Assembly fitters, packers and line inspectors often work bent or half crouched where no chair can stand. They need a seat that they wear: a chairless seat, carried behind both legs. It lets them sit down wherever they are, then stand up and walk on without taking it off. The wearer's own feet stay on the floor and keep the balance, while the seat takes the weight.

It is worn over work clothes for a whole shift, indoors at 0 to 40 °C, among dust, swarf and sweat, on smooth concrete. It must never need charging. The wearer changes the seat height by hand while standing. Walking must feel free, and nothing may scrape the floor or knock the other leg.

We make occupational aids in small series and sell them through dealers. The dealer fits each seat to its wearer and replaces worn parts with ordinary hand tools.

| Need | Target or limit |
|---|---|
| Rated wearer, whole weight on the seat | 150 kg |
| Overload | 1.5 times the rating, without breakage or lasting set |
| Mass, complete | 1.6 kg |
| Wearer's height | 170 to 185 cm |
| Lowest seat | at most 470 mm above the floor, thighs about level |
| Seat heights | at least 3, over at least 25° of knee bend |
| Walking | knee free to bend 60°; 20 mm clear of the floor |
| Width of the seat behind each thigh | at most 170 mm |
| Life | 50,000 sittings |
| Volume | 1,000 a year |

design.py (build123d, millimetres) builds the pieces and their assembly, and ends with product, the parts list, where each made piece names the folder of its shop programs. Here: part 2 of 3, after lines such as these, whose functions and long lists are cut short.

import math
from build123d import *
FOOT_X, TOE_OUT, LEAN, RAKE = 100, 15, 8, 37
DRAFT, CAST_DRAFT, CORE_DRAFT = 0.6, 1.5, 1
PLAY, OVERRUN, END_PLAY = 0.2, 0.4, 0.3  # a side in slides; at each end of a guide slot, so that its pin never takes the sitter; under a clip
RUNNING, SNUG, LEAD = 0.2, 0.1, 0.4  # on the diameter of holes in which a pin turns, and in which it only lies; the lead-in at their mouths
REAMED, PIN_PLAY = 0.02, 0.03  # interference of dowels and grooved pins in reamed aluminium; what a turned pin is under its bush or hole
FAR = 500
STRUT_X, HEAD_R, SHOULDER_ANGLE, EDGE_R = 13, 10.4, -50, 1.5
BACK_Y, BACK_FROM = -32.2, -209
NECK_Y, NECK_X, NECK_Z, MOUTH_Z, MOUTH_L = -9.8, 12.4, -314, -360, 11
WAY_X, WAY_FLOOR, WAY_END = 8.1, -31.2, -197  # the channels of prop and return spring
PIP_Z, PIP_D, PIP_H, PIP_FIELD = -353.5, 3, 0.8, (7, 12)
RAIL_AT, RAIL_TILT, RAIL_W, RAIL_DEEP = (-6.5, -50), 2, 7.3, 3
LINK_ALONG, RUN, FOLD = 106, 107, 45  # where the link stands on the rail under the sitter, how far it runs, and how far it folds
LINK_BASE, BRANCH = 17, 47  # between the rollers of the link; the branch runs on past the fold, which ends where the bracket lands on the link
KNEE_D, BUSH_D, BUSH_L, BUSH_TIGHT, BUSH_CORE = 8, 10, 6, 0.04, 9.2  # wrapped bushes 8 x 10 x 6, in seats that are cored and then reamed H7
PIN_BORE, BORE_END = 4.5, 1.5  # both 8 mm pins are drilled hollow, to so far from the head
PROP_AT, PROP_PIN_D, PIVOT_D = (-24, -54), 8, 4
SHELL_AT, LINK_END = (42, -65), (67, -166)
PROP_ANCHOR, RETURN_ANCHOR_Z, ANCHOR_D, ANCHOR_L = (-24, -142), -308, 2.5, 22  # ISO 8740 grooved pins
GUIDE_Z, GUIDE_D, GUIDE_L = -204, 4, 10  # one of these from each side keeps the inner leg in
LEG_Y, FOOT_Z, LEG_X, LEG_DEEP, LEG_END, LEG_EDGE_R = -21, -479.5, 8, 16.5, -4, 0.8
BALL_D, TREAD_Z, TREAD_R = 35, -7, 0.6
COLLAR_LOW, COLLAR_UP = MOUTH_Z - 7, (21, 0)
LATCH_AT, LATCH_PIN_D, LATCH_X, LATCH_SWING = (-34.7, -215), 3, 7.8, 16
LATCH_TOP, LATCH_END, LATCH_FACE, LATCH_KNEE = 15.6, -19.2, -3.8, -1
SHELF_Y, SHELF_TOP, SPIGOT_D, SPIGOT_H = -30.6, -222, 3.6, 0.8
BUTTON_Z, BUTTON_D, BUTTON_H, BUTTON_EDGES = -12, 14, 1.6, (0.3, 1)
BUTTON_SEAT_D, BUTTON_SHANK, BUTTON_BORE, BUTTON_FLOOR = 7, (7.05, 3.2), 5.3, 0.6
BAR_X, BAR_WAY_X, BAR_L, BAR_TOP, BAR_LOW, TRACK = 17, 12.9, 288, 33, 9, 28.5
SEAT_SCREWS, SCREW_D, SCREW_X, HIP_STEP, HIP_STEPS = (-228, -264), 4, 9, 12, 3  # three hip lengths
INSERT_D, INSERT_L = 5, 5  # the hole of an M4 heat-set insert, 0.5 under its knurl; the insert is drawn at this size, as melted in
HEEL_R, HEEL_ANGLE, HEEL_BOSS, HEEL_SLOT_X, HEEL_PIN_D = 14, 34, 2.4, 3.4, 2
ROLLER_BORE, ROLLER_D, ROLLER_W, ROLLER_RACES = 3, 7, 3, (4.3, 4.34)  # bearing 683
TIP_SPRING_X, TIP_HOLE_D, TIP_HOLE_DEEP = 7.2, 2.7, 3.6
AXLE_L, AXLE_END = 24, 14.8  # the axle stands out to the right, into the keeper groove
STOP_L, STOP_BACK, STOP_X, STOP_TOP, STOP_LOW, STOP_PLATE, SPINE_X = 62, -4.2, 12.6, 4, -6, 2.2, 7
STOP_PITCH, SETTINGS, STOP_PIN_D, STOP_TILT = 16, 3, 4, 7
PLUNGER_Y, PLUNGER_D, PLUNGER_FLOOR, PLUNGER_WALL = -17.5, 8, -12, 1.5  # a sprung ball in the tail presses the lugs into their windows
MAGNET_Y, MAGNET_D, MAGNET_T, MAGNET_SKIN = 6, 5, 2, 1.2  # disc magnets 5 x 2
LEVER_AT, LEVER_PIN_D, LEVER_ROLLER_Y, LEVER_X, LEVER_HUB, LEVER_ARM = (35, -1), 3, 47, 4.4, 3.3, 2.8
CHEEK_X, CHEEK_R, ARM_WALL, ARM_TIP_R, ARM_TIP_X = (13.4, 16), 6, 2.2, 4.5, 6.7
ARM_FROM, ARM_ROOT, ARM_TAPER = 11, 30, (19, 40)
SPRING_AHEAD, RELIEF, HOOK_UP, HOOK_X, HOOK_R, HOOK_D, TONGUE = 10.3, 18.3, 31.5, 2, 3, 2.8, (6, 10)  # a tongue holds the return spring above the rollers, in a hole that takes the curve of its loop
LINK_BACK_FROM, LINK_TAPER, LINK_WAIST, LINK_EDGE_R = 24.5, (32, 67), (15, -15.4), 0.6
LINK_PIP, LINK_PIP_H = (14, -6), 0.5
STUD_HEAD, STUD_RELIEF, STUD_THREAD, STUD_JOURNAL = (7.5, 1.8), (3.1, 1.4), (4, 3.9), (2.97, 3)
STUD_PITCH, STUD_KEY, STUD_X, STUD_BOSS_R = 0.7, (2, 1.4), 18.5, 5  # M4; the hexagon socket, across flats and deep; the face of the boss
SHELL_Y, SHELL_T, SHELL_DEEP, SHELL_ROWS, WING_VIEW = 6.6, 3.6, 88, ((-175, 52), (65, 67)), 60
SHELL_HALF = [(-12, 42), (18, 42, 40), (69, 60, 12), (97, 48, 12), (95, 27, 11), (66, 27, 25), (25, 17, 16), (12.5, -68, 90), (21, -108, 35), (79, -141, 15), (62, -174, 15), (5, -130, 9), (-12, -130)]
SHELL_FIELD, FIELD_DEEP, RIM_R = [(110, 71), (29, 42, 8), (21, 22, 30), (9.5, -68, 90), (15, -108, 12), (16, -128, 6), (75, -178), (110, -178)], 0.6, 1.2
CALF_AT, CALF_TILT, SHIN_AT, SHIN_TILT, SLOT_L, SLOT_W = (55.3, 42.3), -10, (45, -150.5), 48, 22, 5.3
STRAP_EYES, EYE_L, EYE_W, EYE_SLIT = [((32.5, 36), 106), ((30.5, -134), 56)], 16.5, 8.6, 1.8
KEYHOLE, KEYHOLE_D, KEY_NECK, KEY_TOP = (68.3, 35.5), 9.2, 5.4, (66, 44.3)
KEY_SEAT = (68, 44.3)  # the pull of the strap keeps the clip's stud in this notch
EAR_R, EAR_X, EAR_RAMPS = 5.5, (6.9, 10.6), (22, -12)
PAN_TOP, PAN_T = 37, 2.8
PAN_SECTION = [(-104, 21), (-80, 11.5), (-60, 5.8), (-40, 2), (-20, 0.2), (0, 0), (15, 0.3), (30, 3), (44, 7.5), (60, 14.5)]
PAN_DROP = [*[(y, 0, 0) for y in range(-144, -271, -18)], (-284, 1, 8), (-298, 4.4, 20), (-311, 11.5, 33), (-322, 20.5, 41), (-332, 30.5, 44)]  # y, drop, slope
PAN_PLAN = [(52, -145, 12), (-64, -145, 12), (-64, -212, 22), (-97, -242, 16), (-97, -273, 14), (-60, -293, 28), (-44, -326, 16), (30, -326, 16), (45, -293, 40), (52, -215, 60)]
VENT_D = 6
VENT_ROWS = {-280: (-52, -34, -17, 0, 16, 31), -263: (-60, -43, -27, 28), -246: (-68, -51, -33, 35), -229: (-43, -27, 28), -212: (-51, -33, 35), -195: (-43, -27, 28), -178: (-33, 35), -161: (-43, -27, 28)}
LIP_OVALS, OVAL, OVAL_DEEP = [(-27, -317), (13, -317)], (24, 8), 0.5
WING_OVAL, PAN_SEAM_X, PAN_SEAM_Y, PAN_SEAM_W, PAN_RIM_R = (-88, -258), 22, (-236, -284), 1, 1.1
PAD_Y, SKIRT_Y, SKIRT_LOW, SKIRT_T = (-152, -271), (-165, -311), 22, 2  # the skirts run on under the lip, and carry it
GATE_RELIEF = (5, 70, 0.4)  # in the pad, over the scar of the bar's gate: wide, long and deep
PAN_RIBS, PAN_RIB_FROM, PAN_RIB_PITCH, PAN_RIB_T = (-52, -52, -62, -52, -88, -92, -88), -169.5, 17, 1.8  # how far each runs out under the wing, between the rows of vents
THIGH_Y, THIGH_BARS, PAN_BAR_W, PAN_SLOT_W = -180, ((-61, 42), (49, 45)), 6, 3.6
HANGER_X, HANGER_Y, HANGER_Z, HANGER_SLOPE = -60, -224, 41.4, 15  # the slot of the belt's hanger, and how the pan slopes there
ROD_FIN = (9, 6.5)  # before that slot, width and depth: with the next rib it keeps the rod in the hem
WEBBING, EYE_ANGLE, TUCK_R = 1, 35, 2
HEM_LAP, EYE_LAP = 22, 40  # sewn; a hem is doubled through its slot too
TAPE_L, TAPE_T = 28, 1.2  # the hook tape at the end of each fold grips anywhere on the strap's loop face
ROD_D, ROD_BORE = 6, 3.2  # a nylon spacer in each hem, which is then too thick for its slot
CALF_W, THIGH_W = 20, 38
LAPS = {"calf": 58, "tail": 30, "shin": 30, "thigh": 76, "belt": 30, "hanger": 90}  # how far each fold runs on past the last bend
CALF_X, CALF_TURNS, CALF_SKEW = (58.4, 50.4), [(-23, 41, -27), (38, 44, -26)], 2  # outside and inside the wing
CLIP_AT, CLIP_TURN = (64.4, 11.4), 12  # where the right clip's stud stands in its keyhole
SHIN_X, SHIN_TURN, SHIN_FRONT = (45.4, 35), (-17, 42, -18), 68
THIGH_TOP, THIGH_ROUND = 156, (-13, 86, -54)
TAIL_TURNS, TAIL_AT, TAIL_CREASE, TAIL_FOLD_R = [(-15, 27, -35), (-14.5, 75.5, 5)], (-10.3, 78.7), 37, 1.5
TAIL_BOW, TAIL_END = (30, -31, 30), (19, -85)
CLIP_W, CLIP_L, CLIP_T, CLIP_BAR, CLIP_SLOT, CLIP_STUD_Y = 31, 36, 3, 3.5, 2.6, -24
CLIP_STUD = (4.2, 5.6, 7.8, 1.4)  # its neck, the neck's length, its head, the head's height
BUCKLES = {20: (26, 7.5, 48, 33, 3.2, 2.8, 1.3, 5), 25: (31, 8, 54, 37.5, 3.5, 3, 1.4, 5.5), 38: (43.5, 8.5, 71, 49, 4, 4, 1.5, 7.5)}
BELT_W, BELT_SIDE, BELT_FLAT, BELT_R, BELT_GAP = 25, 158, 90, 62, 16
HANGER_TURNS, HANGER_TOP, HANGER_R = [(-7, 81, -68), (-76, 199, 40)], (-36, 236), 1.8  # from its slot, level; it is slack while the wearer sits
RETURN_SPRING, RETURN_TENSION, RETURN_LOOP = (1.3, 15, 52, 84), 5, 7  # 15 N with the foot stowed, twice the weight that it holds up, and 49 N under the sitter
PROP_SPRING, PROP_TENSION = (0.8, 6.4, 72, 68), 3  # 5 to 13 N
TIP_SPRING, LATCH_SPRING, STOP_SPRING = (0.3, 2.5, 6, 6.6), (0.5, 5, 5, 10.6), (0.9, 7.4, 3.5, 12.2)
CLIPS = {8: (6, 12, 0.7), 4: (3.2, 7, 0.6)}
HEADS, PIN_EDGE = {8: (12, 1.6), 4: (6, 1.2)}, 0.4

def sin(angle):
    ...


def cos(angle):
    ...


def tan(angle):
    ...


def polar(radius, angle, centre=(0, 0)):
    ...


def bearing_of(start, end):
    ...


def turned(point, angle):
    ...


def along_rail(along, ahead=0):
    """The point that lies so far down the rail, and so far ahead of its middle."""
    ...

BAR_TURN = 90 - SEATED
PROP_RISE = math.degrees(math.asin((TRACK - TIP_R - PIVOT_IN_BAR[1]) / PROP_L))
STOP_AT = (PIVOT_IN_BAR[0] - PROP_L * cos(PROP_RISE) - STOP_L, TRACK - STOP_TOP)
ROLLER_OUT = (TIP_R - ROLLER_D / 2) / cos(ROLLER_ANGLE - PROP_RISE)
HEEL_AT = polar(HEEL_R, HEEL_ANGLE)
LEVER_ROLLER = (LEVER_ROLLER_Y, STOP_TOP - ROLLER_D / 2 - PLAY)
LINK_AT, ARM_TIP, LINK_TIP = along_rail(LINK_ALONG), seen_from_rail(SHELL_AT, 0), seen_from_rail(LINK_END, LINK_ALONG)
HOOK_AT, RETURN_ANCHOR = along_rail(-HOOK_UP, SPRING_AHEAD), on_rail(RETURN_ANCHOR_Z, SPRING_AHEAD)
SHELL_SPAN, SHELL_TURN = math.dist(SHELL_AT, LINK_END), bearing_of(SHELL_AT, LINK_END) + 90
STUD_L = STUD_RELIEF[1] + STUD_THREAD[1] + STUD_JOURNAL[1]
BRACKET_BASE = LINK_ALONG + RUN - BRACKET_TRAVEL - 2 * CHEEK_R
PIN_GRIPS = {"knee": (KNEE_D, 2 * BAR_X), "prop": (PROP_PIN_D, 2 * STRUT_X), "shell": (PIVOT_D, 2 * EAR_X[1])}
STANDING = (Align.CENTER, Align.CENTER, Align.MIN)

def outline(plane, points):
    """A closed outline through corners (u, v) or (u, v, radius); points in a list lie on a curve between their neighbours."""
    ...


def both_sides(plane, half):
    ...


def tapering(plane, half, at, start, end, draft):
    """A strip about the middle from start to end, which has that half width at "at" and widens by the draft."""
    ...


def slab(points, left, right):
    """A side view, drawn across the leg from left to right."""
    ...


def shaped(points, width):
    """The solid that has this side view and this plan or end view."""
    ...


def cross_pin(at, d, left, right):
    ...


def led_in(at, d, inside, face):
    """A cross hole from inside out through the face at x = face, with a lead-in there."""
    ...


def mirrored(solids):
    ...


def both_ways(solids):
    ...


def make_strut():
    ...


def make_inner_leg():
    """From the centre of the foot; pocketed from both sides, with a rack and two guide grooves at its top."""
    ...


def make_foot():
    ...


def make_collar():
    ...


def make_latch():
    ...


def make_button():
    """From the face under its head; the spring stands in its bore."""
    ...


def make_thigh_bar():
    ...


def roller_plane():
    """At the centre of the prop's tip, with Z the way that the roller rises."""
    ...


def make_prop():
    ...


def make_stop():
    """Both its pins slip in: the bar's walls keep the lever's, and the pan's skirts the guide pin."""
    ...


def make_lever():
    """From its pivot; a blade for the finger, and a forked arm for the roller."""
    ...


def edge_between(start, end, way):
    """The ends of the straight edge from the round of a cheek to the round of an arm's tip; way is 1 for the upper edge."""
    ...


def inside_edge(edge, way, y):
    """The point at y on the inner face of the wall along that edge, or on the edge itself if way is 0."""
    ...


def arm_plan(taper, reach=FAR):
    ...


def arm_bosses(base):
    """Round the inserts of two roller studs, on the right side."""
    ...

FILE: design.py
def arm_pins(base, tip):
    """The holes of those inserts and of the shell's pin."""
    return [*[cross_pin((0, -z), INSERT_D, STRUT_X - 1, STUD_X + 1) for z in (0, base)], led_in(tip, PIVOT_D + RUNNING, 0, ARM_TIP_X)]


def bracket_edges():
    return edge_between((0, 0), ARM_TIP, 1), edge_between((0, -ARM_ROOT), ARM_TIP, -1)


def bracket_rooms():
    """The room of the strut between the cheeks, the way of the return spring, and the hollow of the arm on each side of its rib."""
    (upper, lower), neck, high = bracket_edges(), ARM_TIP[0] - ARM_TIP_R - 1, 2 * BRACKET_BASE
    fork = [shaped([(-high, high), (y, high), (y, -high), (-high, -high)], tapering(Plane.XY, half, at, -high, high, -DRAFT)) for y, half, at in ((ARM_FROM, CHEEK_X[0], 0), (RELIEF, WAY_X, RELIEF))]
    side = [inside_edge(upper, 1, ARM_FROM - 1), inside_edge(upper, 1, neck), inside_edge(lower, -1, neck), inside_edge(lower, -1, ARM_FROM - 1)]
    plan = [(0.6, 0), (CHEEK_X[0] - 0.2, 0), (CHEEK_X[0] - 0.4, ARM_TAPER[0] + 1), (ARM_TIP_X - ARM_WALL, ARM_TAPER[1] - 0.5), (ARM_TIP_X - ARM_WALL - 0.1, neck + 1), (1.1, neck + 1)]
    return [*fork, *both_ways([shaped(side, outline(Plane.XY, plan))])]


def bracket_pins():
    return [*arm_pins(BRACKET_BASE, ARM_TIP), cross_pin((SPRING_AHEAD, HOOK_UP), HOOK_D, 0, CHEEK_X[1] + 3)]


def make_bracket():
    """A hollow arm whose cheeks straddle the strut, and run down its rail as a slider that carries the rollers."""
    upper, lower = bracket_edges()
    side = [
        (-CHEEK_R, 0), [polar(CHEEK_R, 130)], *upper, [polar(ARM_TIP_R, 0, ARM_TIP)], lower[1], (*inside_edge(lower, 0, CHEEK_R), 8),
        (CHEEK_R, -BRACKET_BASE), [(0, -BRACKET_BASE - CHEEK_R)], (-CHEEK_R, -BRACKET_BASE),
    ]
    back, top = SPRING_AHEAD - HOOK_R, HOOK_UP + HOOK_R
    tongue = [
        inside_edge(upper, 1, RELIEF), (RELIEF, HOOK_UP - HOOK_R - 0.2), (back, HOOK_UP - HOOK_R, 2), (back, top, 2), (RELIEF, top + 0.2),
        (RELIEF + TONGUE[0] - 1, top, 3), inside_edge(upper, 1, RELIEF + TONGUE[1]),
    ]
    with BuildPart() as bracket:
        add(shaped(side, arm_plan(ARM_TAPER)))
        for room in bracket_rooms():
            add(room, mode=Mode.SUBTRACT)
        add(shaped(tongue, both_sides(Plane.XY, [(HOOK_X - 0.2, 0), (HOOK_X, RELIEF), (HOOK_X - 0.2, 2 * RELIEF)])))
        add(both_ways(arm_bosses(BRACKET_BASE)))
        add(both_ways(bracket_pins()), mode=Mode.SUBTRACT)
    return bracket.part


def link_room():
    """Its back begins so far ahead that it clears the return spring when the link is folded."""
    upper, end, low = edge_between((0, 0), LINK_TIP, 1), LINK_TIP[0] - ARM_TIP_R - 0.5, -LINK_BASE - CHEEK_R - 2
    side = [(-12, low), (end + 0.3, low), inside_edge(upper, 1, end), inside_edge(upper, 1, LINK_BACK_FROM), (LINK_BACK_FROM - 0.2, 2 * CHEEK_R), (-12, 2 * CHEEK_R)]
    with BuildPart() as room:
        plan = [(CHEEK_X[0] + 0.3, -14), (CHEEK_X[0] + 0.3, LINK_TAPER[0]), (ARM_TIP_X - 2.1, LINK_TAPER[1]), (ARM_TIP_X - 2.1, end + 2)]
        extrude(both_sides(Plane.XY.offset(low - 1), plan), 3 * LINK_BASE, taper=DRAFT)
        add(slab(side, -FAR, FAR), mode=Mode.INTERSECT)
    return room.part


def make_link():
    """A channel whose cheeks straddle the strut and carry the rollers."""
    upper, lower = edge_between((0, 0), LINK_TIP, 1), (0, -LINK_BASE)
    side = [
        (-CHEEK_R, 0), [polar(CHEEK_R, 130)], *upper, [polar(ARM_TIP_R, 0, LINK_TIP)], polar(ARM_TIP_R, -88, LINK_TIP), (*LINK_WAIST, 12),
        polar(CHEEK_R, -55, lower), [polar(CHEEK_R, 240, lower)], polar(CHEEK_R - 0.2, 185, lower),
    ]
    with BuildPart() as link:
        add(shaped(side, arm_plan(LINK_TAPER)))
        fillet([e for e in link.edges().filter_by(Axis.Z, reverse=True) if abs(e.center().X) > 1], LINK_EDGE_R)
        add(both_ways([*arm_bosses(LINK_BASE), cross_pin(LINK_PIP, PIP_D, CHEEK_X[1] - 1, CHEEK_X[1] + LINK_PIP_H)]))
        add([link_room(), *both_ways(arm_pins(LINK_BASE, LINK_TIP))], mode=Mode.SUBTRACT)
    return link.part


def stud_profile():
    """Diameter and distance from the tip of the journal, up to the end of the thread."""
    (journal, first), (thread, second), lead = STUD_JOURNAL, STUD_THREAD, 0.3
    return [(journal - 2 * lead, 0), (journal, lead), (journal, first), (thread - lead, first), (thread, first + lead / 2), (thread, first + second)]


def make_roller_stud():
    """From under its head; it is screwed through its insert, and its journal enters the bearing that lies in the rail."""
    (head, high), (neck, relief), (key, deep) = STUD_HEAD, STUD_RELIEF, STUD_KEY
    half = [
        (0, -STUD_L), *[(d / 2, z - STUD_L) for d, z in stud_profile()], (neck / 2, -relief), (neck / 2, 0), (head / 2, 0), (head / 2, high - PIN_EDGE), (head / 2 - PIN_EDGE, high),
        (key / 2, high), (key / 2, high - deep), (0, high - deep - key / 2 / tan(59)),
    ]
    with BuildPart() as stud:
        revolve(outline(Plane.XZ, half), Axis.Z)
        with BuildSketch(Plane.XY.offset(high)):
            RegularPolygon(key / 2, 6, major_radius=False)
        extrude(amount=-deep, mode=Mode.SUBTRACT)
    return stud.part


def calf(proud):
    """The back half of the calf that the shell wraps, standing so far proud of the shell's outer face."""
    with BuildPart() as cone:
        for z, half in SHELL_ROWS:
            with BuildSketch(Plane.XY.offset(z)):
                with Locations((0, SHELL_Y + SHELL_DEEP)):
                    Ellipse(SHELL_DEEP + proud, half + proud, rotation=90)
        loft(ruled=True)
        split(bisect_by=Plane.XZ.offset(-SHELL_Y - SHELL_DEEP))
    return cone.part


def wing_plane():
    return Plane((0, SHELL_Y, 0), (-cos(WING_VIEW), sin(WING_VIEW), 0), (sin(WING_VIEW), cos(WING_VIEW), 0))


def wings(half):
    """A half outline, drawn through the left wing and mirrored to the right."""
    with BuildPart() as both:
        extrude(half, SHELL_DEEP, both=True)
        split(bisect_by=Plane.YZ, keep=Keep.BOTTOM)
        mirror(about=Plane.YZ)
    return both.part


def shell_slots(full):
    with BuildPart() as slots:
        with BuildSketch(Plane.YZ):
            for at, slant in ((CALF_AT, 90 + CALF_TILT), (SHIN_AT, SHIN_TILT - 90)):
                with Locations(at):
                    RectangleRounded(SLOT_L, SLOT_W, 1.5, rotation=slant)
            for at, slant in STRAP_EYES:  # a bar, held by a neck at each end
                with Locations(Location(at, slant)):
                    RectangleRounded(EYE_L, EYE_W, 1.5)
                    RectangleRounded(EYE_L - 2 * EYE_SLIT, EYE_W - 2 * EYE_SLIT, 1, mode=Mode.SUBTRACT)
                    Rectangle(EYE_L + 1, EYE_SLIT, mode=Mode.SUBTRACT)
            with Locations(KEYHOLE):
                Circle(KEYHOLE_D / 2)
            for end in (KEYHOLE, KEY_SEAT):
                SlotCenterPoint(((end[0] + KEY_TOP[0]) / 2, (end[1] + KEY_TOP[1]) / 2), end, KEY_NECK)
            if full:
                offset(amount=-full)
        extrude(amount=SHELL_DEEP, both=True)
    return slots.part


def shell_ears():
    """Two pairs of fins, each ending in the eye of a pivot."""
    base, (inner, outer), ears = SHELL_Y + 2.2, EAR_X, []
    lean = (base + EAR_R + 2) * tan(DRAFT)
    plan = outline(Plane.XY, [(inner, base + 1), (inner + lean, -EAR_R - 1), (outer - lean / 2, -EAR_R - 1), (outer + lean / 2, base + 1)])
    for z in (0, -SHELL_SPAN):
        side = [(base, z + EAR_RAMPS[0]), [(1, z + EAR_RAMPS[0] / 2.2)], polar(EAR_R, 122, (0, z)), [(-EAR_R, z)], polar(EAR_R, 250, (0, z)), [(3, z + EAR_RAMPS[1] / 1.6)], (base, z + EAR_RAMPS[1])]
        with BuildPart() as ear:
            add(shaped(side, plan))
            fillet(ear.faces().sort_by(Axis.X)[-1].edges().sort_by(Axis.Y)[:-1], RIM_R)
        ears.append(ear.part)
    return ears + mirrored(ears)


def shell_body(full=0):
    """The shell with its raised spine and borders, before it is hollowed for the calf; its mould leaves rims and slots a little full."""
    half = outline(wing_plane(), SHELL_HALF)
    with BuildPart() as body:
        add(calf(0) & wings(Face(half.wire().offset_2d(full)) if full else half))
        fillet(body.faces().filter_by(GeomType.BSPLINE).edges(), RIM_R)
        add(wings(outline(wing_plane(), SHELL_FIELD)) - calf(-FIELD_DEEP), mode=Mode.SUBTRACT)
        add(shell_slots(full), mode=Mode.SUBTRACT)
        add(shell_ears())
    return body.part


def make_calf_shell():
    with BuildPart() as shell:
        add(shell_body())
        add(calf(-SHELL_T), mode=Mode.SUBTRACT)
        add([led_in((0, z), PIVOT_D + RUNNING, -2 * EAR_X[1], EAR_X[1]).mirror(Plane.YZ) for z in (0, -SHELL_SPAN)], mode=Mode.SUBTRACT)
    return shell.part


def dish_row(drop, slope, deep):
    return [(x, PAN_TOP + rise - drop - deep / cos(slope)) for x, rise in PAN_SECTION]


def dish(top, bottom):
    """What lies between two depths under the seating face of the left pan."""
    sections = []
    for y, drop, slope in PAN_DROP:
        upper, lower = dish_row(drop, slope, top), dish_row(drop, slope, bottom)
        sections.append(outline(Plane.XZ.offset(-y), [upper[0], upper[1:-1], upper[-1], lower[-1], lower[-2:0:-1], lower[0]]))
    with BuildPart() as sheet:
        loft(sections)
    return sheet.part


def pan_holes():
    """The vents of the left pan, and the slots of its thigh strap and its hanger."""
    with BuildSketch() as holes:
        with Locations(*[(x, y) for y, row in VENT_ROWS.items() for x in row]):
            Circle(VENT_D / 2)
        with Locations(*[(x - math.copysign(PAN_BAR_W + PAN_SLOT_W, x) / 2, THIGH_Y) for x, _ in THIGH_BARS]):
            RectangleRounded(PAN_SLOT_W, THIGH_W + 2, 1.2)
        with Locations((HANGER_X, HANGER_Y)):
            RectangleRounded(SLOT_W, SLOT_L, 1.5)
    return holes.sketch


def pan_saddle():
    """The pad that lies on the thigh bar, and the skirts that straddle it and keep the pin of the stop in."""
    inner, top = BAR_X + PLAY, PAN_TOP - 0.8
    lean = (top - SKIRT_LOW) * tan(DRAFT)
    with BuildPart() as saddle:
        add(slab([(PAD_Y[0], top), (PAD_Y[0] - 1, BAR_TOP), (PAD_Y[1] + 1, BAR_TOP), (PAD_Y[1], top)], -inner - 1, inner + 1))
        with Locations((0, PAD_Y[0], BAR_TOP)):
            Box(*GATE_RELIEF, align=STANDING, mode=Mode.SUBTRACT)
        side = [(SKIRT_Y[0] + 1, top), (SKIRT_Y[0], SKIRT_LOW, 2), (SKIRT_Y[1] - 2, SKIRT_LOW), *[(y, top - drop) for y, drop, _ in PAN_DROP[::-1] if SKIRT_Y[1] <= y <= PAD_Y[1] + 1]]
        skirt = shaped(side, outline(Plane.XZ, [(inner, top + 1), (inner + lean, SKIRT_LOW - 1), (inner + SKIRT_T, SKIRT_LOW - 1), (inner + SKIRT_T + lean, top + 1)]))
        add(both_ways([skirt]))
    return saddle.part


def pan_rib(y, tip):
    """Deepest at the skirt, and running out into the wing at x = tip."""
    root, row = -BAR_X - PLAY - SKIRT_T / 2, dish_row(0, 0, PAN_T / 2)

    def middle(x):
        (x0, z0), (x1, z1) = next(pair for pair in zip(row, row[1:]) if pair[0][0] <= x <= pair[1][0])
        return z0 + (z1 - z0) * (x - x0) / (x1 - x0)

    places, deep = [root, *[x for x, _ in row[::-1] if tip + 5 < x < root - 5]], middle(root) - SKIRT_LOW - 0.5
    side = [*[(x, middle(x)) for x in (*places, tip)], *[(x, middle(x) - deep * (x - tip) / (root - tip)) for x in places[::-1]]]
    end = [(y + way * (PAN_RIB_T / 2 + (z - SKIRT_LOW) * tan(DRAFT)), z) for way, z in ((1, SKIRT_LOW), (1, 2 * PAN_TOP), (-1, 2 * PAN_TOP), (-1, SKIRT_LOW))]
    return shaped(end, outline(Plane.XZ, side))


def pan_pockets():
    """The ovals on lip and wing, the seams beside the bar, and three countersunk holes for each screw, which set the hip length."""
    with BuildPart() as pockets:
        with BuildSketch():
            with Locations(*LIP_OVALS):
                SlotOverall(*OVAL)
            with Locations(WING_OVAL):
                SlotOverall(*OVAL, rotation=90)
            with Locations(*[(side * PAN_SEAM_X, sum(PAN_SEAM_Y) / 2) for side in (-1, 1)]):
                Rectangle(PAN_SEAM_W, PAN_SEAM_Y[0] - PAN_SEAM_Y[1])
        extrude(amount=2 * PAN_TOP)
        add(dish(-2, OVAL_DEEP), mode=Mode.INTERSECT)
        with Locations(*[(side * SCREW_X, y + k * HIP_STEP, PAN_TOP) for side in (-1, 1) for y in SEAT_SCREWS for k in range(HIP_STEPS)]):  # for ISO 10642 M4
            Cylinder(2.25, 2 * (PAN_TOP - BAR_TOP) + 1)
            Cone(2, 7, 5)  # 90 degrees, 9 across at the seat, and running out through the dish
    return pockets.part


def make_left_pan():
    with BuildPart() as pan:
        extrude(outline(Plane.XY, PAN_PLAN), 3 * PAN_TOP, both=True)
        add(dish(0, PAN_T), mode=Mode.INTERSECT)
        fillet(pan.faces().sort_by(SortBy.AREA)[-2:].edges(), PAN_RIM_R)
        extrude(pan_holes(), 3 * PAN_TOP, both=True, mode=Mode.SUBTRACT)
        add([pan_saddle(), *[pan_rib(PAN_RIB_FROM - k * PAN_RIB_PITCH, tip) for k, tip in enumerate(PAN_RIBS)]])
        with BuildSketch(Plane.XY.offset(HANGER_Z)):
            with Locations((HANGER_X, HANGER_Y + (SLOT_L + PAN_RIB_T) / 2 + 0.5)):
                Rectangle(ROD_FIN[0], PAN_RIB_T)
        extrude(amount=-ROD_FIN[1], taper=DRAFT)
        add(pan_pockets(), mode=Mode.SUBTRACT)
    return pan.part


def make_right_pan():
    with BuildPart() as pan:
        add(make_left_pan())
        mirror(about=Plane.YZ, mode=Mode.REPLACE)
    return pan.part


def make_clip():
    """From the middle of the bar that its strap folds round; the stud hooks into a keyhole of the shell."""
    neck, neck_l, head, head_h = CLIP_STUD
    top = CLIP_BAR / 2
    with BuildPart() as clip:
        extrude(both_sides(Plane.XY, [(CLIP_W / 2, top, 2), (CLIP_W / 2, -9, 5), (3.5, top - CLIP_L, 4)]), CLIP_T / 2, both=True, taper=3)
        with Locations((0, -top - CLIP_SLOT / 2)):
            Box(CALF_W + 1.5, CLIP_SLOT, 2 * CLIP_T, mode=Mode.SUBTRACT)
        with Locations((0, CLIP_STUD_Y, CLIP_T / 2)):
            Cylinder(neck / 2, neck_l, align=STANDING)
            with Locations((0, 0, neck_l)):
                Cone(head / 2, head / 2 - 0.5, head_h, align=STANDING)
    return clip.part


def course(wheels, first, last, fold_lap=0):
    """The middle line of a strap round wheels (u, v, radius; positive turns left): its start, its heading and its steps (flat, angle, radius).
    An end is "cut", or an "eye" that is sewn round its wheel; a sewn "hem" round a rod and a taped "fold" run back over the strap, round the bend before, and on by their lap."""
    runs = []
    for a, b in zip(wheels, wheels[1:]):
        gap, skew = math.dist(a[:2], b[:2]), a[2] - b[2]
        runs.append((bearing_of(a, b) + math.degrees(math.asin(skew / gap)), math.sqrt(gap**2 - skew**2)))
    bends = [(flat, (onward - way) % math.copysign(360, wheel[2]), abs(wheel[2])) for (way, flat), (onward, _), wheel in zip(runs, runs[1:], wheels[1:])]

    def ending(kind, end):
        if kind == "cut":
            return []
        angle, layer, lap = {"eye": (EYE_ANGLE, WEBBING + 0.05, EYE_LAP), "hem": (90, WEBBING + 0.05, HEM_LAP), "fold": (EYE_ANGLE, WEBBING + TAPE_T, fold_lap)}[kind]
        way, r, (_, turn, radius) = math.copysign(1, wheels[end][2]), abs(wheels[end][2]), bends[end]
        slant = (2 * r - layer - (r + TUCK_R) * (1 - cos(angle))) / sin(angle)
        loop, left = (way * (180 + angle), r, slant), runs[end][1] - (r + TUCK_R) * sin(angle) - slant * cos(angle)
        if kind == "eye":
            return [loop, (-way * angle, TUCK_R, lap)]
        return [loop, (-way * angle, TUCK_R, left), (-turn, radius - math.copysign(layer, way * turn), lap)]

    point, heading, steps = polar(wheels[0][2], runs[0][0] - 90, wheels[0]), runs[0][0], list(bends)
    for angle, radius, flat in ending(first, 0):
        centre = polar(math.copysign(radius, angle), heading + 90, point)
        heading -= angle
        point = polar(-flat, heading, polar(math.copysign(radius, angle), heading - 90, centre))
        steps.insert(0, (flat, angle, radius))
    flat = runs[-1][1]
    for angle, radius, after in ending(last, -1):
        steps.append((flat, angle, radius))
        flat = after
    return point, heading, steps + [(flat, 0, 0)]


def tape_place(way):
    """Between the end of a strap's fold and the strap."""
    point, heading, steps = way
    for flat, angle, radius in steps:
        r = math.copysign(radius, angle)
        point = polar(r, heading + angle - 90, polar(r, heading + 90, polar(flat, heading, point)))
        heading += angle
    return Pos(point[0], 0, point[1]) * Rot(0, -heading, 0) * Pos(-TAPE_L / 2, 0, (WEBBING + TAPE_T) / 2)


def make_webbing(width, way):
    """A strap along its course in the XZ plane; its width lies along Y."""
    point, heading, steps = way
    left, right = [polar(WEBBING / 2, heading + 90, point)], [polar(WEBBING / 2, heading - 90, point)]
    for flat, angle, radius in steps:
        point = polar(flat, heading, point)
        for edge, side in ((left, 90), (right, -90)):
            edge.append(polar(WEBBING / 2, heading + side, point))
        if angle:
            r = math.copysign(radius, angle)
            centre = polar(r, heading + 90, point)
            for edge, side in ((left, -1), (right, 1)):
                edge += [[polar(r + side * WEBBING / 2, heading + angle / 2 - 90, centre)], polar(r + side * WEBBING / 2, heading + angle - 90, centre)]
            heading += angle
            point = polar(r, heading - 90, centre)
    with BuildPart() as strap:
        extrude(outline(Plane.XZ, left + right[::-1]), width / 2, both=True)
    return strap.part


def buckle_span(size):
    """From the middle of a closed buckle to the round bar of each ladder, and the radius of the strap round it."""
    _, _, length, _, slot, bar, _, _ = BUCKLES[size]
    return length / 2 - 1.5 * bar - slot, (bar + WEBBING) / 2


def buckle_deep(size):
    """How far the plug's room goes into the socket."""
    _, _, _, socket, slot, bar, _, _ = BUCKLES[size]
    return socket - 2.6 * bar - 2 * slot


def hem_wheels(outside, inside):
    """A hem outside the wing, and the bend behind its slot."""
    r = (ROD_D + WEBBING) / 2
    return [(-outside - r - WEBBING / 2, -r + WEBBING / 2, -r), (-inside - TUCK_R, TUCK_R + WEBBING / 2, TUCK_R)]


def clip_eye():
    return math.hypot(CLIP_BAR, CLIP_T) / 2 + WEBBING / 2


def clip_bar():
    """Where the bar of the hooked clip lies."""
    return polar(-CLIP_STUD_Y, 90 - CLIP_TURN, CLIP_AT)


def calf_course():
    return course([*hem_wheels(*CALF_X), *CALF_TURNS, (*clip_bar(), clip_eye())], "hem", "fold", LAPS["calf"])


def shin_course():
    span, r = buckle_span(CALF_W)
    return course([*hem_wheels(*SHIN_X), SHIN_TURN, (-span, SHIN_FRONT, r)], "hem", "fold", LAPS["shin"])


def thigh_course():
    """From the middle between the two bars of the pan."""
    span, r = buckle_span(THIGH_W)
    eye = math.hypot(PAN_BAR_W, PAN_T + 2.4) / 2 + WEBBING / 2
    return course([(-math.dist(*THIGH_BARS) / 2, 0, -eye), THIGH_ROUND, (-span, THIGH_TOP, r)], "eye", "fold", LAPS["thigh"])


def hanger_wheels():
    """Level, from the middle of the slot in the left pan."""
    wall = PAN_T / 2 + 2 * PLAY
    hem = [(*turned(wheel, 90 - LEAN - HANGER_SLOPE), wheel[2]) for wheel in hem_wheels(wall, -wall)]
    return [*hem, *HANGER_TURNS, (HANGER_TOP[0] - HANGER_R, HANGER_TOP[1], HANGER_R)]


def hanger_course():
    return course(hanger_wheels(), "hem", "fold", LAPS["hanger"])


def belt_wheels():
    """The left half from above, with the middle of the waist at u = 0: from the rear buckle, past the hanger at v = 0, to the front buckle."""
    span, r = buckle_span(BELT_W)
    rear, front = [polar(way * BELT_FLAT / 2, 90 + TOE_OUT, polar(BELT_R, TOE_OUT, (-BELT_SIDE, 0))) for way in (-1, 1)]
    end = -span - (buckle_deep(BELT_W) + BELT_GAP) / 2
    return [(end, rear[1] - BELT_R - r, r), (*rear, -BELT_R), (*front, -BELT_R), (end, front[1] + BELT_R + r, r)]


def belt_course():
    return course(belt_wheels(), "eye", "fold", LAPS["belt"])


def tail_courses():
    """Before and after the slanting fold at which the undone strap drops."""
    return course([*hem_wheels(*CALF_X), *TAIL_TURNS, (*TAIL_AT, 0)], "hem", "cut"), course([(0, 0, 0), TAIL_BOW, (*TAIL_END, clip_eye())], "cut", "fold", LAPS["tail"])


def tail_fold():
    """The length of that fold's crease, the rise of the strap along it, the frame of the crease, and the frame of what hangs from it."""
    long, rise = CALF_W / sin(TAIL_CREASE), math.pi * TAIL_FOLD_R / tan(TAIL_CREASE)
    reach, (_, heading, steps) = long / 2 * cos(TAIL_CREASE), tail_courses()[0]
    heading += sum(angle for _, angle, _ in steps)
    crease = Pos(TAIL_AT[0], 0, TAIL_AT[1]) * Rot(0, 90 - heading, 0) * Pos(-TAIL_FOLD_R, 0, reach) * Rot(-TAIL_CREASE, 0, 0)
    return long, rise, crease, crease * Pos(-TAIL_FOLD_R, 0, rise) * Rot(180 - TAIL_CREASE, 0, 0) * Pos(0, 0, -reach)


def make_calf_strap():
    return make_webbing(CALF_W, calf_course())


def make_shin_strap():
    return make_webbing(CALF_W, shin_course())


def make_thigh_strap():
    return make_webbing(THIGH_W, thigh_course())


def make_hanger_strap():
    return make_webbing(CALF_W, hanger_course())


def make_waist_strap():
    return make_webbing(BELT_W, belt_course())

def make_strap_tail():
    (before, after), (long, rise, crease, hanging) = tail_courses(), tail_fold()
    with BuildPart() as fold:
        with BuildLine():
            Helix(2 * rise, rise, TAIL_FOLD_R, lefthand=True)
        with BuildSketch(Plane.XZ):
            with Locations((TAIL_FOLD_R, 0)):
                Rectangle(WEBBING, long)
        sweep(is_frenet=True)
        for way, z in ((1, 0), (-1, rise)):
            corners = [(0, z - long / 2), (0, z + long / 2), polar(long * cos(TAIL_CREASE), way * (TAIL_CREASE - 90), (0, z + way * long / 2))]
            add(slab(corners, way * TAIL_FOLD_R - WEBBING / 2, way * TAIL_FOLD_R + WEBBING / 2))
    with BuildPart() as strap:
        add([make_webbing(CALF_W, before), crease * fold.part, hanging * make_webbing(CALF_W, after)])
    return strap.part


def make_hook_tape(width):
    with BuildPart() as tape:
        Box(TAPE_L, width, TAPE_T)
    return tape.part


def buckle_ladder(size):
    """What is cut from a buckle's end, which lies at x = 0: the strap goes round a bar between two slots, and both its layers pass under the end bar, which pinches them."""
    _, high, _, _, slot, bar, _, _ = BUCKLES[size]
    under = high / 2 + 1.5 * WEBBING + TAPE_T - buckle_span(size)[1]
    with BuildPart() as room:
        with BuildSketch(Plane.XZ):
            add(outline(Plane.XY, [(-1, -1), (-1, under), (bar, under), (bar, high + 1), (2 * (bar + slot), high + 1), (2 * (bar + slot), -1)]))
            with Locations((1.5 * bar + slot, high / 2)):
                Circle(bar / 2, mode=Mode.SUBTRACT)
        extrude(amount=(size + 1) / 2, both=True)
    return room.part


def make_buckle_socket(size):
    wide, high, _, length, _, _, wall, mouth = BUCKLES[size]
    deep = buckle_deep(size)
    with BuildPart() as socket:
        with BuildSketch():
            with Locations((-length / 2, 0)):
                RectangleRounded(length, wide, 0.1 * wide)
            with Locations(*[(-mouth - 0.45 * (deep - mouth), side * wide * 0.62) for side in (-1, 1)]):  # bays where fingers reach the prongs
                Ellipse(0.42 * (deep - mouth), 0.27 * wide, mode=Mode.SUBTRACT)
        extrude(amount=high)
        extrude(outline(Plane.XZ, [(0, 0), (0, high), (-0.7 * deep, high), (-length, 0.85 * high), (-length, 0.15 * high), (-0.7 * deep, 0)]), wide, both=True, mode=Mode.INTERSECT)
        with Locations((-deep / 2, 0, high / 2)):
            Box(deep, 0.84 * wide, high - 2 * wall, mode=Mode.SUBTRACT)
        with Locations((-mouth - 0.43 * (deep - mouth), 0, high / 2)):
            Box(0.86 * (deep - mouth), wide + 1, high - 2 * wall, mode=Mode.SUBTRACT)
        add(Pos(-length, 0, 0) * buckle_ladder(size), mode=Mode.SUBTRACT)
    return socket.part


def make_buckle_plug(size):
    wide, high, whole, length, _, _, wall, mouth = BUCKLES[size]
    tip, base, arm, thick = buckle_deep(size) - 1, whole - length, 0.42 * wide - 0.2, 0.09 * wide
    prong = [(1, arm - thick), (1, arm), (-mouth - 0.2, arm), (-mouth - 0.2, wide / 2), [(-0.5 * (mouth + tip), 0.47 * wide)], (-tip, 0.24 * wide), (-tip, 0.17 * wide), (-0.5 * (mouth + tip), arm - thick)]
    with BuildPart() as plug:
        with BuildSketch(Plane.XY.offset(wall + 0.2)):
            add(outline(Plane.XY, prong))
            mirror(about=Plane.XZ)
            with Locations((1 - 0.42 * tip, 0)):
                Rectangle(0.84 * tip, 0.12 * wide)
        extrude(amount=high - 2 * wall - 0.4)
        extrude(outline(Plane.XZ, [(0.1, 0), (0.1, high), (0.2 * base, high), (base, 0.85 * high), (base, 0.15 * high), (0.2 * base, 0)]), wide / 2, both=True)
        fillet(plug.edges().group_by(Axis.X)[-1].filter_by(Axis.Z), 0.1 * wide)
        add(Pos(base, 0, 0) * Rot(0, 0, 180) * buckle_ladder(size), mode=Mode.SUBTRACT)
    return plug.part


def pin_sizes(which):
    """Shank, head, head height, groove, start and end of the groove, and length, all from under the head."""
    d, grip = PIN_GRIPS[which]
    groove, _, clip = CLIPS[d]
    return d - PIN_PLAY, *HEADS[d], groove, grip + END_PLAY, grip + END_PLAY + clip + 0.05, grip + END_PLAY + clip + 0.2 * d + 0.4


def make_pivot_pin(which):
    d, head, high, groove, start, end, length = pin_sizes(which)
    half = [(0, -high), (head / 2 - PIN_EDGE, -high), (head / 2, PIN_EDGE - high), (head / 2, 0), (d / 2, 0), (d / 2, start), (groove / 2, start), (groove / 2, end), (d / 2, end), (d / 2, length - PIN_EDGE), (d / 2 - PIN_EDGE, length)]
    bore = [(PIN_BORE / 2, length), (PIN_BORE / 2, BORE_END), (0, BORE_END - PIN_BORE / 2 / tan(59))] if d > PIN_BORE else [(0, length)]
    with BuildPart() as pin:
        revolve(outline(Plane.XZ, half + bore), Axis.Z)
    return pin.part


def make_knee_pin():
    return make_pivot_pin("knee")


def make_prop_pin():
    return make_pivot_pin("prop")


def make_shell_pin():
    return make_pivot_pin("shell")


def make_ring(outside, bore, length, start=0):
    with BuildPart() as ring:
        with BuildSketch(Plane.XY.offset(start)):
            Circle(outside / 2)
            if bore:
                Circle(bore / 2, mode=Mode.SUBTRACT)
        extrude(amount=length)
    return ring.part


def make_spring(sizes, length):
    wire, outer, coils, free = sizes
    wall = wire if length < free else coils * math.pi * wire**2 / 4 / length
    return make_ring(outer, outer - 2 * wall, length)


def make_dowel(d, length):
    with BuildPart() as dowel:
        Cylinder(d / 2, length, align=STANDING)
        chamfer(dowel.edges().filter_by(GeomType.CIRCLE), d / 10)
    return dowel.part


def make_grooved_pin(d, length):
    """ISO 8740, as driven: the ridges beside its three grooves have sunk into the hole's wall."""
    with BuildPart() as pin:
        add(make_dowel(d, length))
        with BuildSketch():
            with PolarLocations(d / 2, 3):
                Rectangle(d / 6, d / 6, rotation=45)
        extrude(amount=length, mode=Mode.SUBTRACT)
    return pin.part


def make_e_clip(d):
    groove, outside, thick = CLIPS[d]
    with BuildPart() as clip:
        add(make_ring(outside, groove, thick))
        with Locations((outside / 2, 0)):
            Box(outside, 0.82 * groove, 3 * thick, mode=Mode.SUBTRACT)
    return clip.part


def make_bush():
    """A wrapped bush, whose joint is closed in its seat; it stands on z = 0."""
    lead, bore = 0.6, 0.2
    r, out = KNEE_D / 2, (BUSH_D + BUSH_TIGHT) / 2
    half = [(r + bore, 0), (out - lead * tan(20), 0), (out, lead), (out, BUSH_L - lead), (out - lead * tan(20), BUSH_L), (r + bore, BUSH_L), (r, BUSH_L - bore), (r, bore)]
    with BuildPart() as bush:
        revolve(outline(Plane.XZ, half), Axis.Z)
    return bush.part


def make_ball(d):
    with BuildPart() as ball:
        Sphere(d / 2)
    return ball.part


def make_seat_screw():
    """ISO 10642 M4x8"""
    with BuildPart() as screw:
        revolve(outline(Plane.XZ, [(0, 0), (4.48, 0), (2, -2.48), (2, -7.6), (1.6, -8), (0, -8)]), Axis.Z)
        with BuildSketch():
            RegularPolygon(1.25, 6, major_radius=False)
        extrude(amount=-1.8, mode=Mode.SUBTRACT)
    return screw.part


def across(at, x=0):
    """A place on a cross axis of the leg, with Z toward the right."""
    return Pos(x, *at) * Rot(0, 90, 0)


def at_side(at, side, x):
    """A place on a cross axis, so far to that side, with Z outward."""
    return Pos(side * x, *at) * Rot(0, 90 * side, 0)


def between(start, end):
    return Plane((0, *start), (1, 0, 0), (0, end[0] - start[0], end[1] - start[1])).location


def hooked(start, start_gap, end, end_gap):
    """The ends of a tension spring, which stand off the middles of its two hooks."""
    way = bearing_of(start, end)
    return polar(start_gap, way, start), polar(-end_gap, way, end)


# Where the bodies of one leg lie, in the frame of its strut
BAR = Rot(BAR_TURN, 0, 0)
PROP = Pos(0, *PROP_AT) * Rot(BAR_TURN - PROP_RISE, 0, 0)
TIP = PROP * roller_plane().location
STOP = BAR * Pos(0, *STOP_AT)
BRACKET, LINK = [Pos(0, *at) * Rot(-RAIL_TILT, 0, 0) for at in (RAIL_AT, LINK_AT)]
SHELL = Pos(0, *SHELL_AT) * Rot(SHELL_TURN, 0, 0)
CALF = SHELL * Pos(0, *CALF_AT) * Rot(CALF_TILT - 90, 0, 0)
SHIN = SHELL * Pos(0, *SHIN_AT) * Rot(SHIN_TILT - 90, 0, 0)
HEEL = tuple((PROP * Pos(0, *HEEL_AT)).position)[1:]
PROP_SPRING_ENDS = hooked(HEEL, HEEL_PIN_D / 2 + PLAY, PROP_ANCHOR, ANCHOR_D / 2 + PLAY)
RETURN_SPRING_ENDS = hooked(HOOK_AT, HOOK_R + 0.5, RETURN_ANCHOR, ANCHOR_D / 2 + 2 * PLAY)
LATCH_SPRING_ENDS = (SHELF_Y, LATCH_AT[1] + BUTTON_Z), (LATCH_AT[0] + LATCH_FACE - BUTTON_FLOOR, LATCH_AT[1] + BUTTON_Z)
TIP_SPRING_L = TIP_HOLE_DEEP + ROLLER_OUT - ROLLER_BORE / 2
PLUNGER_Z = STOP_TOP - PLUNGER_D / 2
STOP_SPRING_L = PLUNGER_Z - math.sqrt(PLUNGER_D**2 / 4 - (STOP_SPRING[1] / 2 - STOP_SPRING[0]) ** 2) - PLUNGER_FLOOR
SIDES = (-1, 1)
LEGS = [Pos(s * FOOT_X, 0, BALL_D / 2) * Rot(0, 0, -s * TOE_OUT) * Rot(0, -s * LEAN, 0) * Rot(-RAKE, 0, 0) * Pos(0, -LEG_Y, -FOOT_Z) for s in SIDES]


def make_return_spring():
    return make_spring(RETURN_SPRING, math.dist(*RETURN_SPRING_ENDS))


def make_prop_spring():
    return make_spring(PROP_SPRING, math.dist(*PROP_SPRING_ENDS))


def make_latch_spring():
    return make_spring(LATCH_SPRING, math.dist(*LATCH_SPRING_ENDS))


def make_tip_spring():
    return make_spring(TIP_SPRING, TIP_SPRING_L)


def make_stop_spring():
    return make_spring(STOP_SPRING, STOP_SPRING_L)


def on_legs(piece, *places):
    """A copy at each place on the left leg, then on the right."""
    return [leg * place * piece for leg in LEGS for place in places or [Pos()]]


def handed(piece, *places):
    """As on_legs, but each place depends on the side."""
    return [leg * place(side) * piece for leg, side in zip(LEGS, SIDES) for place in places]


def dowels(d, length, *places):
    return on_legs(make_dowel(d, length), *[place * across((0, 0), -length / 2) for place in places])


def buckle(size, z):
    """The place of a closed buckle whose middle is at height z in the plane of its straps."""
    _, high, length, socket = BUCKLES[size][:4]
    return Pos(socket - length / 2, 0, z - high / 2)


def thigh_strap(side):
    x, z = [(outer + inner) / 2 for outer, inner in zip(*THIGH_BARS)]
    return BAR * Pos(-side * x, THIGH_Y, z) * Rot(0, side * bearing_of(*THIGH_BARS), 0)


def hanger(side):
    """Level, at the slot of the pan."""
    return BAR * Pos(-side * HANGER_X, HANGER_Y, HANGER_Z) * Rot(0, side * LEAN, 0) * Rot(0, 0, 90 + 90 * side)


def belt(side):
    """Its upper edge lies in the fold of the hanger; the right half is the left one turned over."""
    between_layers = HANGER_TOP[0] - (WEBBING + TAPE_T) / 2
    top = HANGER_TOP[1] + math.sqrt((HANGER_R - WEBBING / 2) ** 2 - (between_layers + WEBBING / 2 - HANGER_TOP[0] + HANGER_R) ** 2)
    return hanger(side) * Pos(between_layers, 0, top - BELT_W / 2) * Rot(90 * side, 0, 0) * Rot(0, TOE_OUT, 0) * Pos(BELT_SIDE, 0, 0)


def belt_buckle(side, front, plug):
    """The half of a buckle at that end of the belt."""
    u, v, _ = belt_wheels()[-front]
    return belt(side) * Pos(u + buckle_span(BELT_W)[0], 0, v) * Rot(0 if front else 180, 0, 180 * plug) * buckle(BELT_W, 0)


def calf_strap(side):
    """From the outer slot; the right one rises a little toward its keyhole."""
    slot = Pos(-CALF_X[0], CALF_W / 2, 0)
    return CALF * Rot(0, 0, 180) * slot * Rot(0, 0, CALF_SKEW) * slot.inverse() if side > 0 else CALF


def clip_place(side):
    if side > 0:
        u, v = clip_bar()
        return calf_strap(side) * Pos(u, 0, v) * Rot(0, CLIP_TURN - 90, 0) * Rot(0, 0, -90)
    return CALF * tail_fold()[3] * Pos(TAIL_END[0], 0, TAIL_END[1]) * Rot(0, 90, 0) * Rot(0, 0, 90)


if __name__ == "__main__":
    grips = {name: grip / 2 for name, (_, grip) in PIN_GRIPS.items()}
    magnet, bush, webbing, tape = make_dowel(MAGNET_D, MAGNET_T), make_bush(), make_thigh_strap(), make_hook_tape(CALF_W)
    race, tyre = make_ring(ROLLER_RACES[0], ROLLER_BORE, ROLLER_W), make_ring(ROLLER_D, ROLLER_RACES[1], ROLLER_W)
    rail_axles = [along_rail(along) for along in (0, BRACKET_BASE, LINK_ALONG, LINK_ALONG + LINK_BASE)]
    studs = [at_side(at, s, STUD_X) for at in rail_axles for s in SIDES]
    rollers = [TIP * across((0, ROLLER_OUT), -ROLLER_W / 2), STOP * across(LEVER_ROLLER, -ROLLER_W / 2), *[stud * Pos(0, 0, -STUD_L) for stud in studs]]
    screws = [BAR * Pos(s * SCREW_X, y, 0) for y in SEAT_SCREWS for s in SIDES]
    halves = [Rot(0, 0, half) for half in (0, 180)]
    calf_rod, shin_rod, hanger_rod = [Pos(u, CALF_W / 2, v) * Rot(90, 0, 0) for u, v, _ in (hem_wheels(*CALF_X)[0], hem_wheels(*SHIN_X)[0], hanger_wheels()[0])]
    calf_tapes = tail_fold()[3] * tape_place(tail_courses()[1]), tape_place(calf_course())
    assembly = Compound(children=[
        *on_legs(make_strut()),  # Strut
        *on_legs(make_inner_leg(), Pos(0, LEG_Y, FOOT_Z)),  # Inner leg
        *on_legs(make_foot(), Pos(0, LEG_Y, FOOT_Z)),  # Foot
        *handed(make_collar(), lambda s: Pos(0, (NECK_Y + BACK_Y) / 2, COLLAR_LOW + COLLAR_UP[s > 0])),  # Collar
        *on_legs(make_grooved_pin(GUIDE_D, GUIDE_L), *[at_side((LEG_Y, GUIDE_Z), s, STRUT_X - GUIDE_L) for s in SIDES]),  # Leg guide pin
        *on_legs(make_latch(), Pos(0, *LATCH_AT)),  # Latch
        *on_legs(make_button(), Pos(0, LATCH_AT[0] + LATCH_FACE, LATCH_AT[1] + BUTTON_Z) * Rot(90, 0, 0)),  # Button
        *on_legs(make_latch_spring(), between(*LATCH_SPRING_ENDS)),  # Latch spring
        *dowels(LATCH_PIN_D, 24, Pos(0, *LATCH_AT)),  # Latch pin
        *on_legs(make_thigh_bar(), BAR),  # Thigh bar
        *on_legs(bush, *[at_side((0, 0), s, STRUT_X - LEAD / 2 - BUSH_L) for s in SIDES]),  # Knee bush
        *on_legs(make_knee_pin(), across((0, 0), -grips["knee"])),  # Knee pin
        *on_legs(make_e_clip(KNEE_D), across((0, 0), grips["knee"] + END_PLAY + 0.02)),  # Knee clip
        LEGS[0] * BAR * make_left_pan(),  # Left pan-1
        LEGS[1] * BAR * make_right_pan(),  # Right pan-1
        *on_legs(make_seat_screw(), *[at * Pos(0, 0, PAN_TOP - 0.02) for at in screws]),  # Seat screw
        *on_legs(magnet, *[STOP * Pos(0, MAGNET_Y + k * STOP_PITCH, STOP_TOP + MAGNET_SKIN) for k in range(SETTINGS + 1)]),  # Bar magnet
        *on_legs(make_prop(), PROP),  # Prop
        *on_legs(make_prop_pin(), across(PROP_AT, -grips["prop"])),  # Prop pin
        *on_legs(make_e_clip(PROP_PIN_D), across(PROP_AT, grips["prop"] + END_PLAY + 0.02)),  # Prop clip
        *on_legs(bush, *[at_side(PROP_AT, s, STRUT_X - LEAD / 2 - BUSH_L) for s in SIDES]),  # Prop bush
        *dowels(HEEL_PIN_D, 12, Pos(0, *HEEL)),  # Heel pin
        *on_legs(make_grooved_pin(ANCHOR_D, ANCHOR_L), *[across(at, -ANCHOR_L / 2) for at in (PROP_ANCHOR, RETURN_ANCHOR)]),  # Spring anchor
        *on_legs(make_prop_spring(), between(*PROP_SPRING_ENDS)),  # Prop spring
        *dowels(ROLLER_BORE, AXLE_L, TIP * Pos(AXLE_END - AXLE_L / 2, 0, ROLLER_OUT)),  # Roller axle
        *on_legs(make_tip_spring(), *[TIP * Pos(s * TIP_SPRING_X, 0, -TIP_HOLE_DEEP) for s in SIDES]),  # Tip spring
        *on_legs(race, *rollers),  # Roller inner ring
        *on_legs(tyre, *rollers),  # Roller outer ring
        *on_legs(make_stop(), STOP),  # Stop body
        *dowels(STOP_PIN_D, 32, STOP),  # Stop pin
        *on_legs(magnet, *[STOP * Pos(0, MAGNET_Y + k * STOP_PITCH, STOP_TOP - MAGNET_T - 0.05) for k in (0, 1)]),  # Stop magnet
        *on_legs(make_stop_spring(), STOP * Pos(0, PLUNGER_Y, PLUNGER_FLOOR)),  # Stop spring
        *on_legs(make_ball(PLUNGER_D), STOP * Pos(0, PLUNGER_Y, PLUNGER_Z)),  # Stop ball
        *on_legs(make_lever(), STOP * Pos(0, *LEVER_AT)),  # Lever
        *dowels(LEVER_PIN_D, 24, STOP * Pos(0, *LEVER_AT)),  # Lever pin
        *dowels(ROLLER_BORE, 8, STOP * Pos(0, *LEVER_ROLLER)),  # Lever axle
        *on_legs(make_bracket(), BRACKET),  # Upper bracket
        *on_legs(make_link(), LINK),  # Lower link
        *on_legs(make_ring(INSERT_D, STUD_THREAD[0], INSERT_L, -INSERT_L), *studs),  # Insert
        *on_legs(make_roller_stud(), *studs),  # Roller stud
        *on_legs(make_return_spring(), between(*RETURN_SPRING_ENDS)),  # Return spring
        *on_legs(make_calf_shell(), SHELL),  # Calf shell
        *on_legs(make_shell_pin(), *[across(at, -grips["shell"]) for at in (SHELL_AT, LINK_END)]),  # Shell pin
        *on_legs(make_e_clip(PIVOT_D), *[across(at, grips["shell"] + END_PLAY + 0.02) for at in (SHELL_AT, LINK_END)]),  # Pivot clip
        LEGS[0] * calf_strap(-1) * make_strap_tail(),  # Strap tail-1
        LEGS[1] * calf_strap(1) * make_calf_strap(),  # Calf strap-1
        *handed(make_clip(), clip_place),  # Tail clip
        *on_legs(make_shin_strap(), *[SHIN * half for half in halves]),  # Shin strap
        *handed(make_ring(ROD_D, ROD_BORE, CALF_W), lambda s: calf_strap(s) * calf_rod, *[lambda s, half=half: SHIN * half * shin_rod for half in halves], lambda s: hanger(s) * hanger_rod),  # Hem rod
        *handed(tape, lambda s: calf_strap(s) * calf_tapes[s > 0], *[lambda s, half=half: SHIN * half * tape_place(shin_course()) for half in halves]),  # Calf hook tape
        *on_legs(make_buckle_socket(CALF_W), SHIN * buckle(CALF_W, SHIN_FRONT)),  # Calf buckle socket
        *on_legs(make_buckle_plug(CALF_W), SHIN * buckle(CALF_W, SHIN_FRONT)),  # Calf buckle plug
        *[leg * thigh_strap(s) * half * webbing for leg, s in zip(LEGS, SIDES) for half in halves],  # Thigh strap
        *handed(make_hook_tape(THIGH_W), *[lambda s, half=half: thigh_strap(s) * half * tape_place(thigh_course()) for half in halves]),  # Thigh hook tape
        *handed(make_buckle_socket(THIGH_W), lambda s: thigh_strap(s) * buckle(THIGH_W, THIGH_TOP)),  # Thigh buckle socket
        *handed(make_buckle_plug(THIGH_W), lambda s: thigh_strap(s) * buckle(THIGH_W, THIGH_TOP)),  # Thigh buckle plug
        *handed(make_hanger_strap(), hanger),  # Hanger strap
        *handed(tape, lambda s: hanger(s) * tape_place(hanger_course())),  # Hanger hook tape
        *handed(make_waist_strap(), belt),  # Waist strap
        *handed(make_hook_tape(BELT_W), lambda s: belt(s) * tape_place(belt_course())),  # Belt hook tape
        *handed(make_buckle_socket(BELT_W), lambda s: belt_buckle(s, s < 0, False)),  # Belt buckle socket
        *handed(make_buckle_plug(BELT_W), lambda s: belt_buckle(s, s > 0, True)),  # Belt buckle plug
    ])

    def made(folder, material, finish, **more):
        return {"folder": folder, "material": material, "finish": finish, **more}

    def steel_pin(name, material, grams):
        return {"bought": name, "material": material, "finish": "blackened steel", "grams": grams}

    def buckle_half(size, grams):
        return {"bought": f"side-release buckle {size} mm, dual adjust, acetal, black", "material": "pom", "finish": "black plastic", "grams": grams}

    def hook_tape(size, grams):
        return {"bought": f"sew-on hook tape {size} x {TAPE_L}, nylon", "material": "fabric", "finish": "black fabric", "grams": grams}

    BLACK, GREY, CLOTH = "black plastic", "#a4a59f plastic", "black fabric"
    # "fabric" is polyester webbing with a loop face, AlSi10MnMg is die-cast under vacuum, and the 42CrMo4 bar comes quenched and tempered
    pieces = {
        "Strut": made("strut", "aluminium AlSi10MnMg-T6", "black paint"),
        "Inner leg": made("inner_leg", "aluminium AlSi10MnMg-T6", "black paint"),
        "Foot": made("foot", "rubber NR", "black rubber"),
        "Collar": made("collar", "TPU", "#cfe83c plastic"),
        "Latch": made("latch", "aluminium AlSi10MnMg-T6", "black paint"),
        "Button": made("button", "aluminium 6061-T6", "aluminium"),
        "Thigh bar": made("thigh_bar", "aluminium AlSi10MnMg-T6", "black paint"),
        "Left pan": made("left_pan", "PA6", GREY),
        "Right pan": made("right_pan", "PA6", GREY),
        "Prop": made("prop", "aluminium AlSi10MnMg-T6", "black paint"),
        "Stop body": made("stop_body", "aluminium AlSi10MnMg-T6", "black paint"),
        "Lever": made("lever", "PA6-GF30", BLACK),
        "Upper bracket": made("upper_bracket", "PA6-GF30", BLACK),
        "Lower link": made("lower_link", "PA6-GF30", BLACK),
        "Roller stud": made("roller_stud", "aluminium 7075-T6", "black anodised"),
        "Calf shell": made("calf_shell", "PA6", GREY),
        "Tail clip": made("tail_clip", "acetal (POM)", BLACK),
        "Knee pin": made("knee_pin", "alloy steel 42CrMo4", "zinc steel"),
        "Prop pin": made("prop_pin", "alloy steel 42CrMo4", "blackened steel"),
        "Shell pin": made("shell_pin", "stainless steel 303", "stainless steel"),
        **{name: made(name.lower().replace(" ", "_"), "spring steel", "blackened steel") for name in ("Return spring", "Prop spring", "Latch spring", "Tip spring", "Stop spring")},
        **{name: made(name.lower().replace(" ", "_"), "fabric", CLOTH) for name in ("Calf strap", "Shin strap", "Strap tail", "Thigh strap", "Hanger strap", "Waist strap")},
        **{name: {"bought": f"ISO2338 {size}", "finish": "blackened steel"} for name, size in {
            "Heel pin": "2x12", "Roller axle": "3x24", "Stop pin": "4x32", "Lever pin": "3x24", "Lever axle": "3x8"}.items()},
        "Latch pin": steel_pin("hardened dowel pin 3 m6 x 24, steel, ISO 8734", "hardened steel, 60 HRC", 1.3),
        "Spring anchor": steel_pin("grooved pin 2.5 x 22, steel, ISO 8740", "mild steel", 0.8),
        "Leg guide pin": steel_pin("grooved pin 4 x 10, steel, ISO 8740", "mild steel", 0.95),
        "Stop ball": {"bought": "ball 8 mm, acetal", "material": "pom", "finish": "white plastic", "grams": 0.38},
        "Hem rod": {"bought": "round spacer M3 x 20, bore 3.2, outside 6, nylon", "material": "pa6", "finish": BLACK, "grams": 0.46},
        **dict.fromkeys(("Knee bush", "Prop bush"), {"bought": "wrapped plain bush 8 x 10 x 6, ISO 3547", "material": "mild steel strip with sintered bronze and PTFE lining", "finish": "tin-plated steel", "grams": 1.3}),
        **dict.fromkeys(("Knee clip", "Prop clip"), {"bought": "DIN6799 6"}),
        "Pivot clip": {"bought": "DIN6799 3.2"},
        "Insert": {"bought": "INSERT M4x5"},
        "Seat screw": {"bought": "ISO10642 M4x8 with locking patch"},
        "Bar magnet": {"bought": "MAGNET 5x2"},
        "Stop magnet": {"bought": "MAGNET 5x2"},
        "Roller inner ring": {"bought": "BEARING 683"},
        "Roller outer ring": {"bought": "BEARING 683"},
        **dict.fromkeys(("Calf hook tape", "Hanger hook tape"), hook_tape(CALF_W, 0.2)),
        "Belt hook tape": hook_tape(BELT_W, 0.25),
        "Thigh hook tape": hook_tape(THIGH_W, 0.4),
        "Calf buckle socket": buckle_half(CALF_W, 2.6),
        "Calf buckle plug": buckle_half(CALF_W, 1.9),
        "Thigh buckle socket": buckle_half(THIGH_W, 7.4),
        "Thigh buckle plug": buckle_half(THIGH_W, 5.6),
        "Belt buckle socket": buckle_half(BELT_W, 3.7),
        "Belt buckle plug": buckle_half(BELT_W, 2.8),
    }
    PER_LEG = {
        **dict.fromkeys(("Leg guide pin", "Knee bush", "Prop bush", "Stop magnet", "Tip spring", "Spring anchor", "Shell pin", "Pivot clip", "Shin strap", "Thigh strap", "Thigh hook tape"), 2),
        "Calf hook tape": 3,
        **dict.fromkeys(("Seat screw", "Bar magnet", "Hem rod"), 4),
        **dict.fromkeys(("Roller inner ring", "Roller outer ring"), len(rollers)),
        **dict.fromkeys(("Insert", "Roller stud"), len(studs)),
    }
    HANDED = {"Pan": ("Left pan-1", "Right pan-1"), "Calf strap": ("Strap tail-1", "Calf strap-1")}
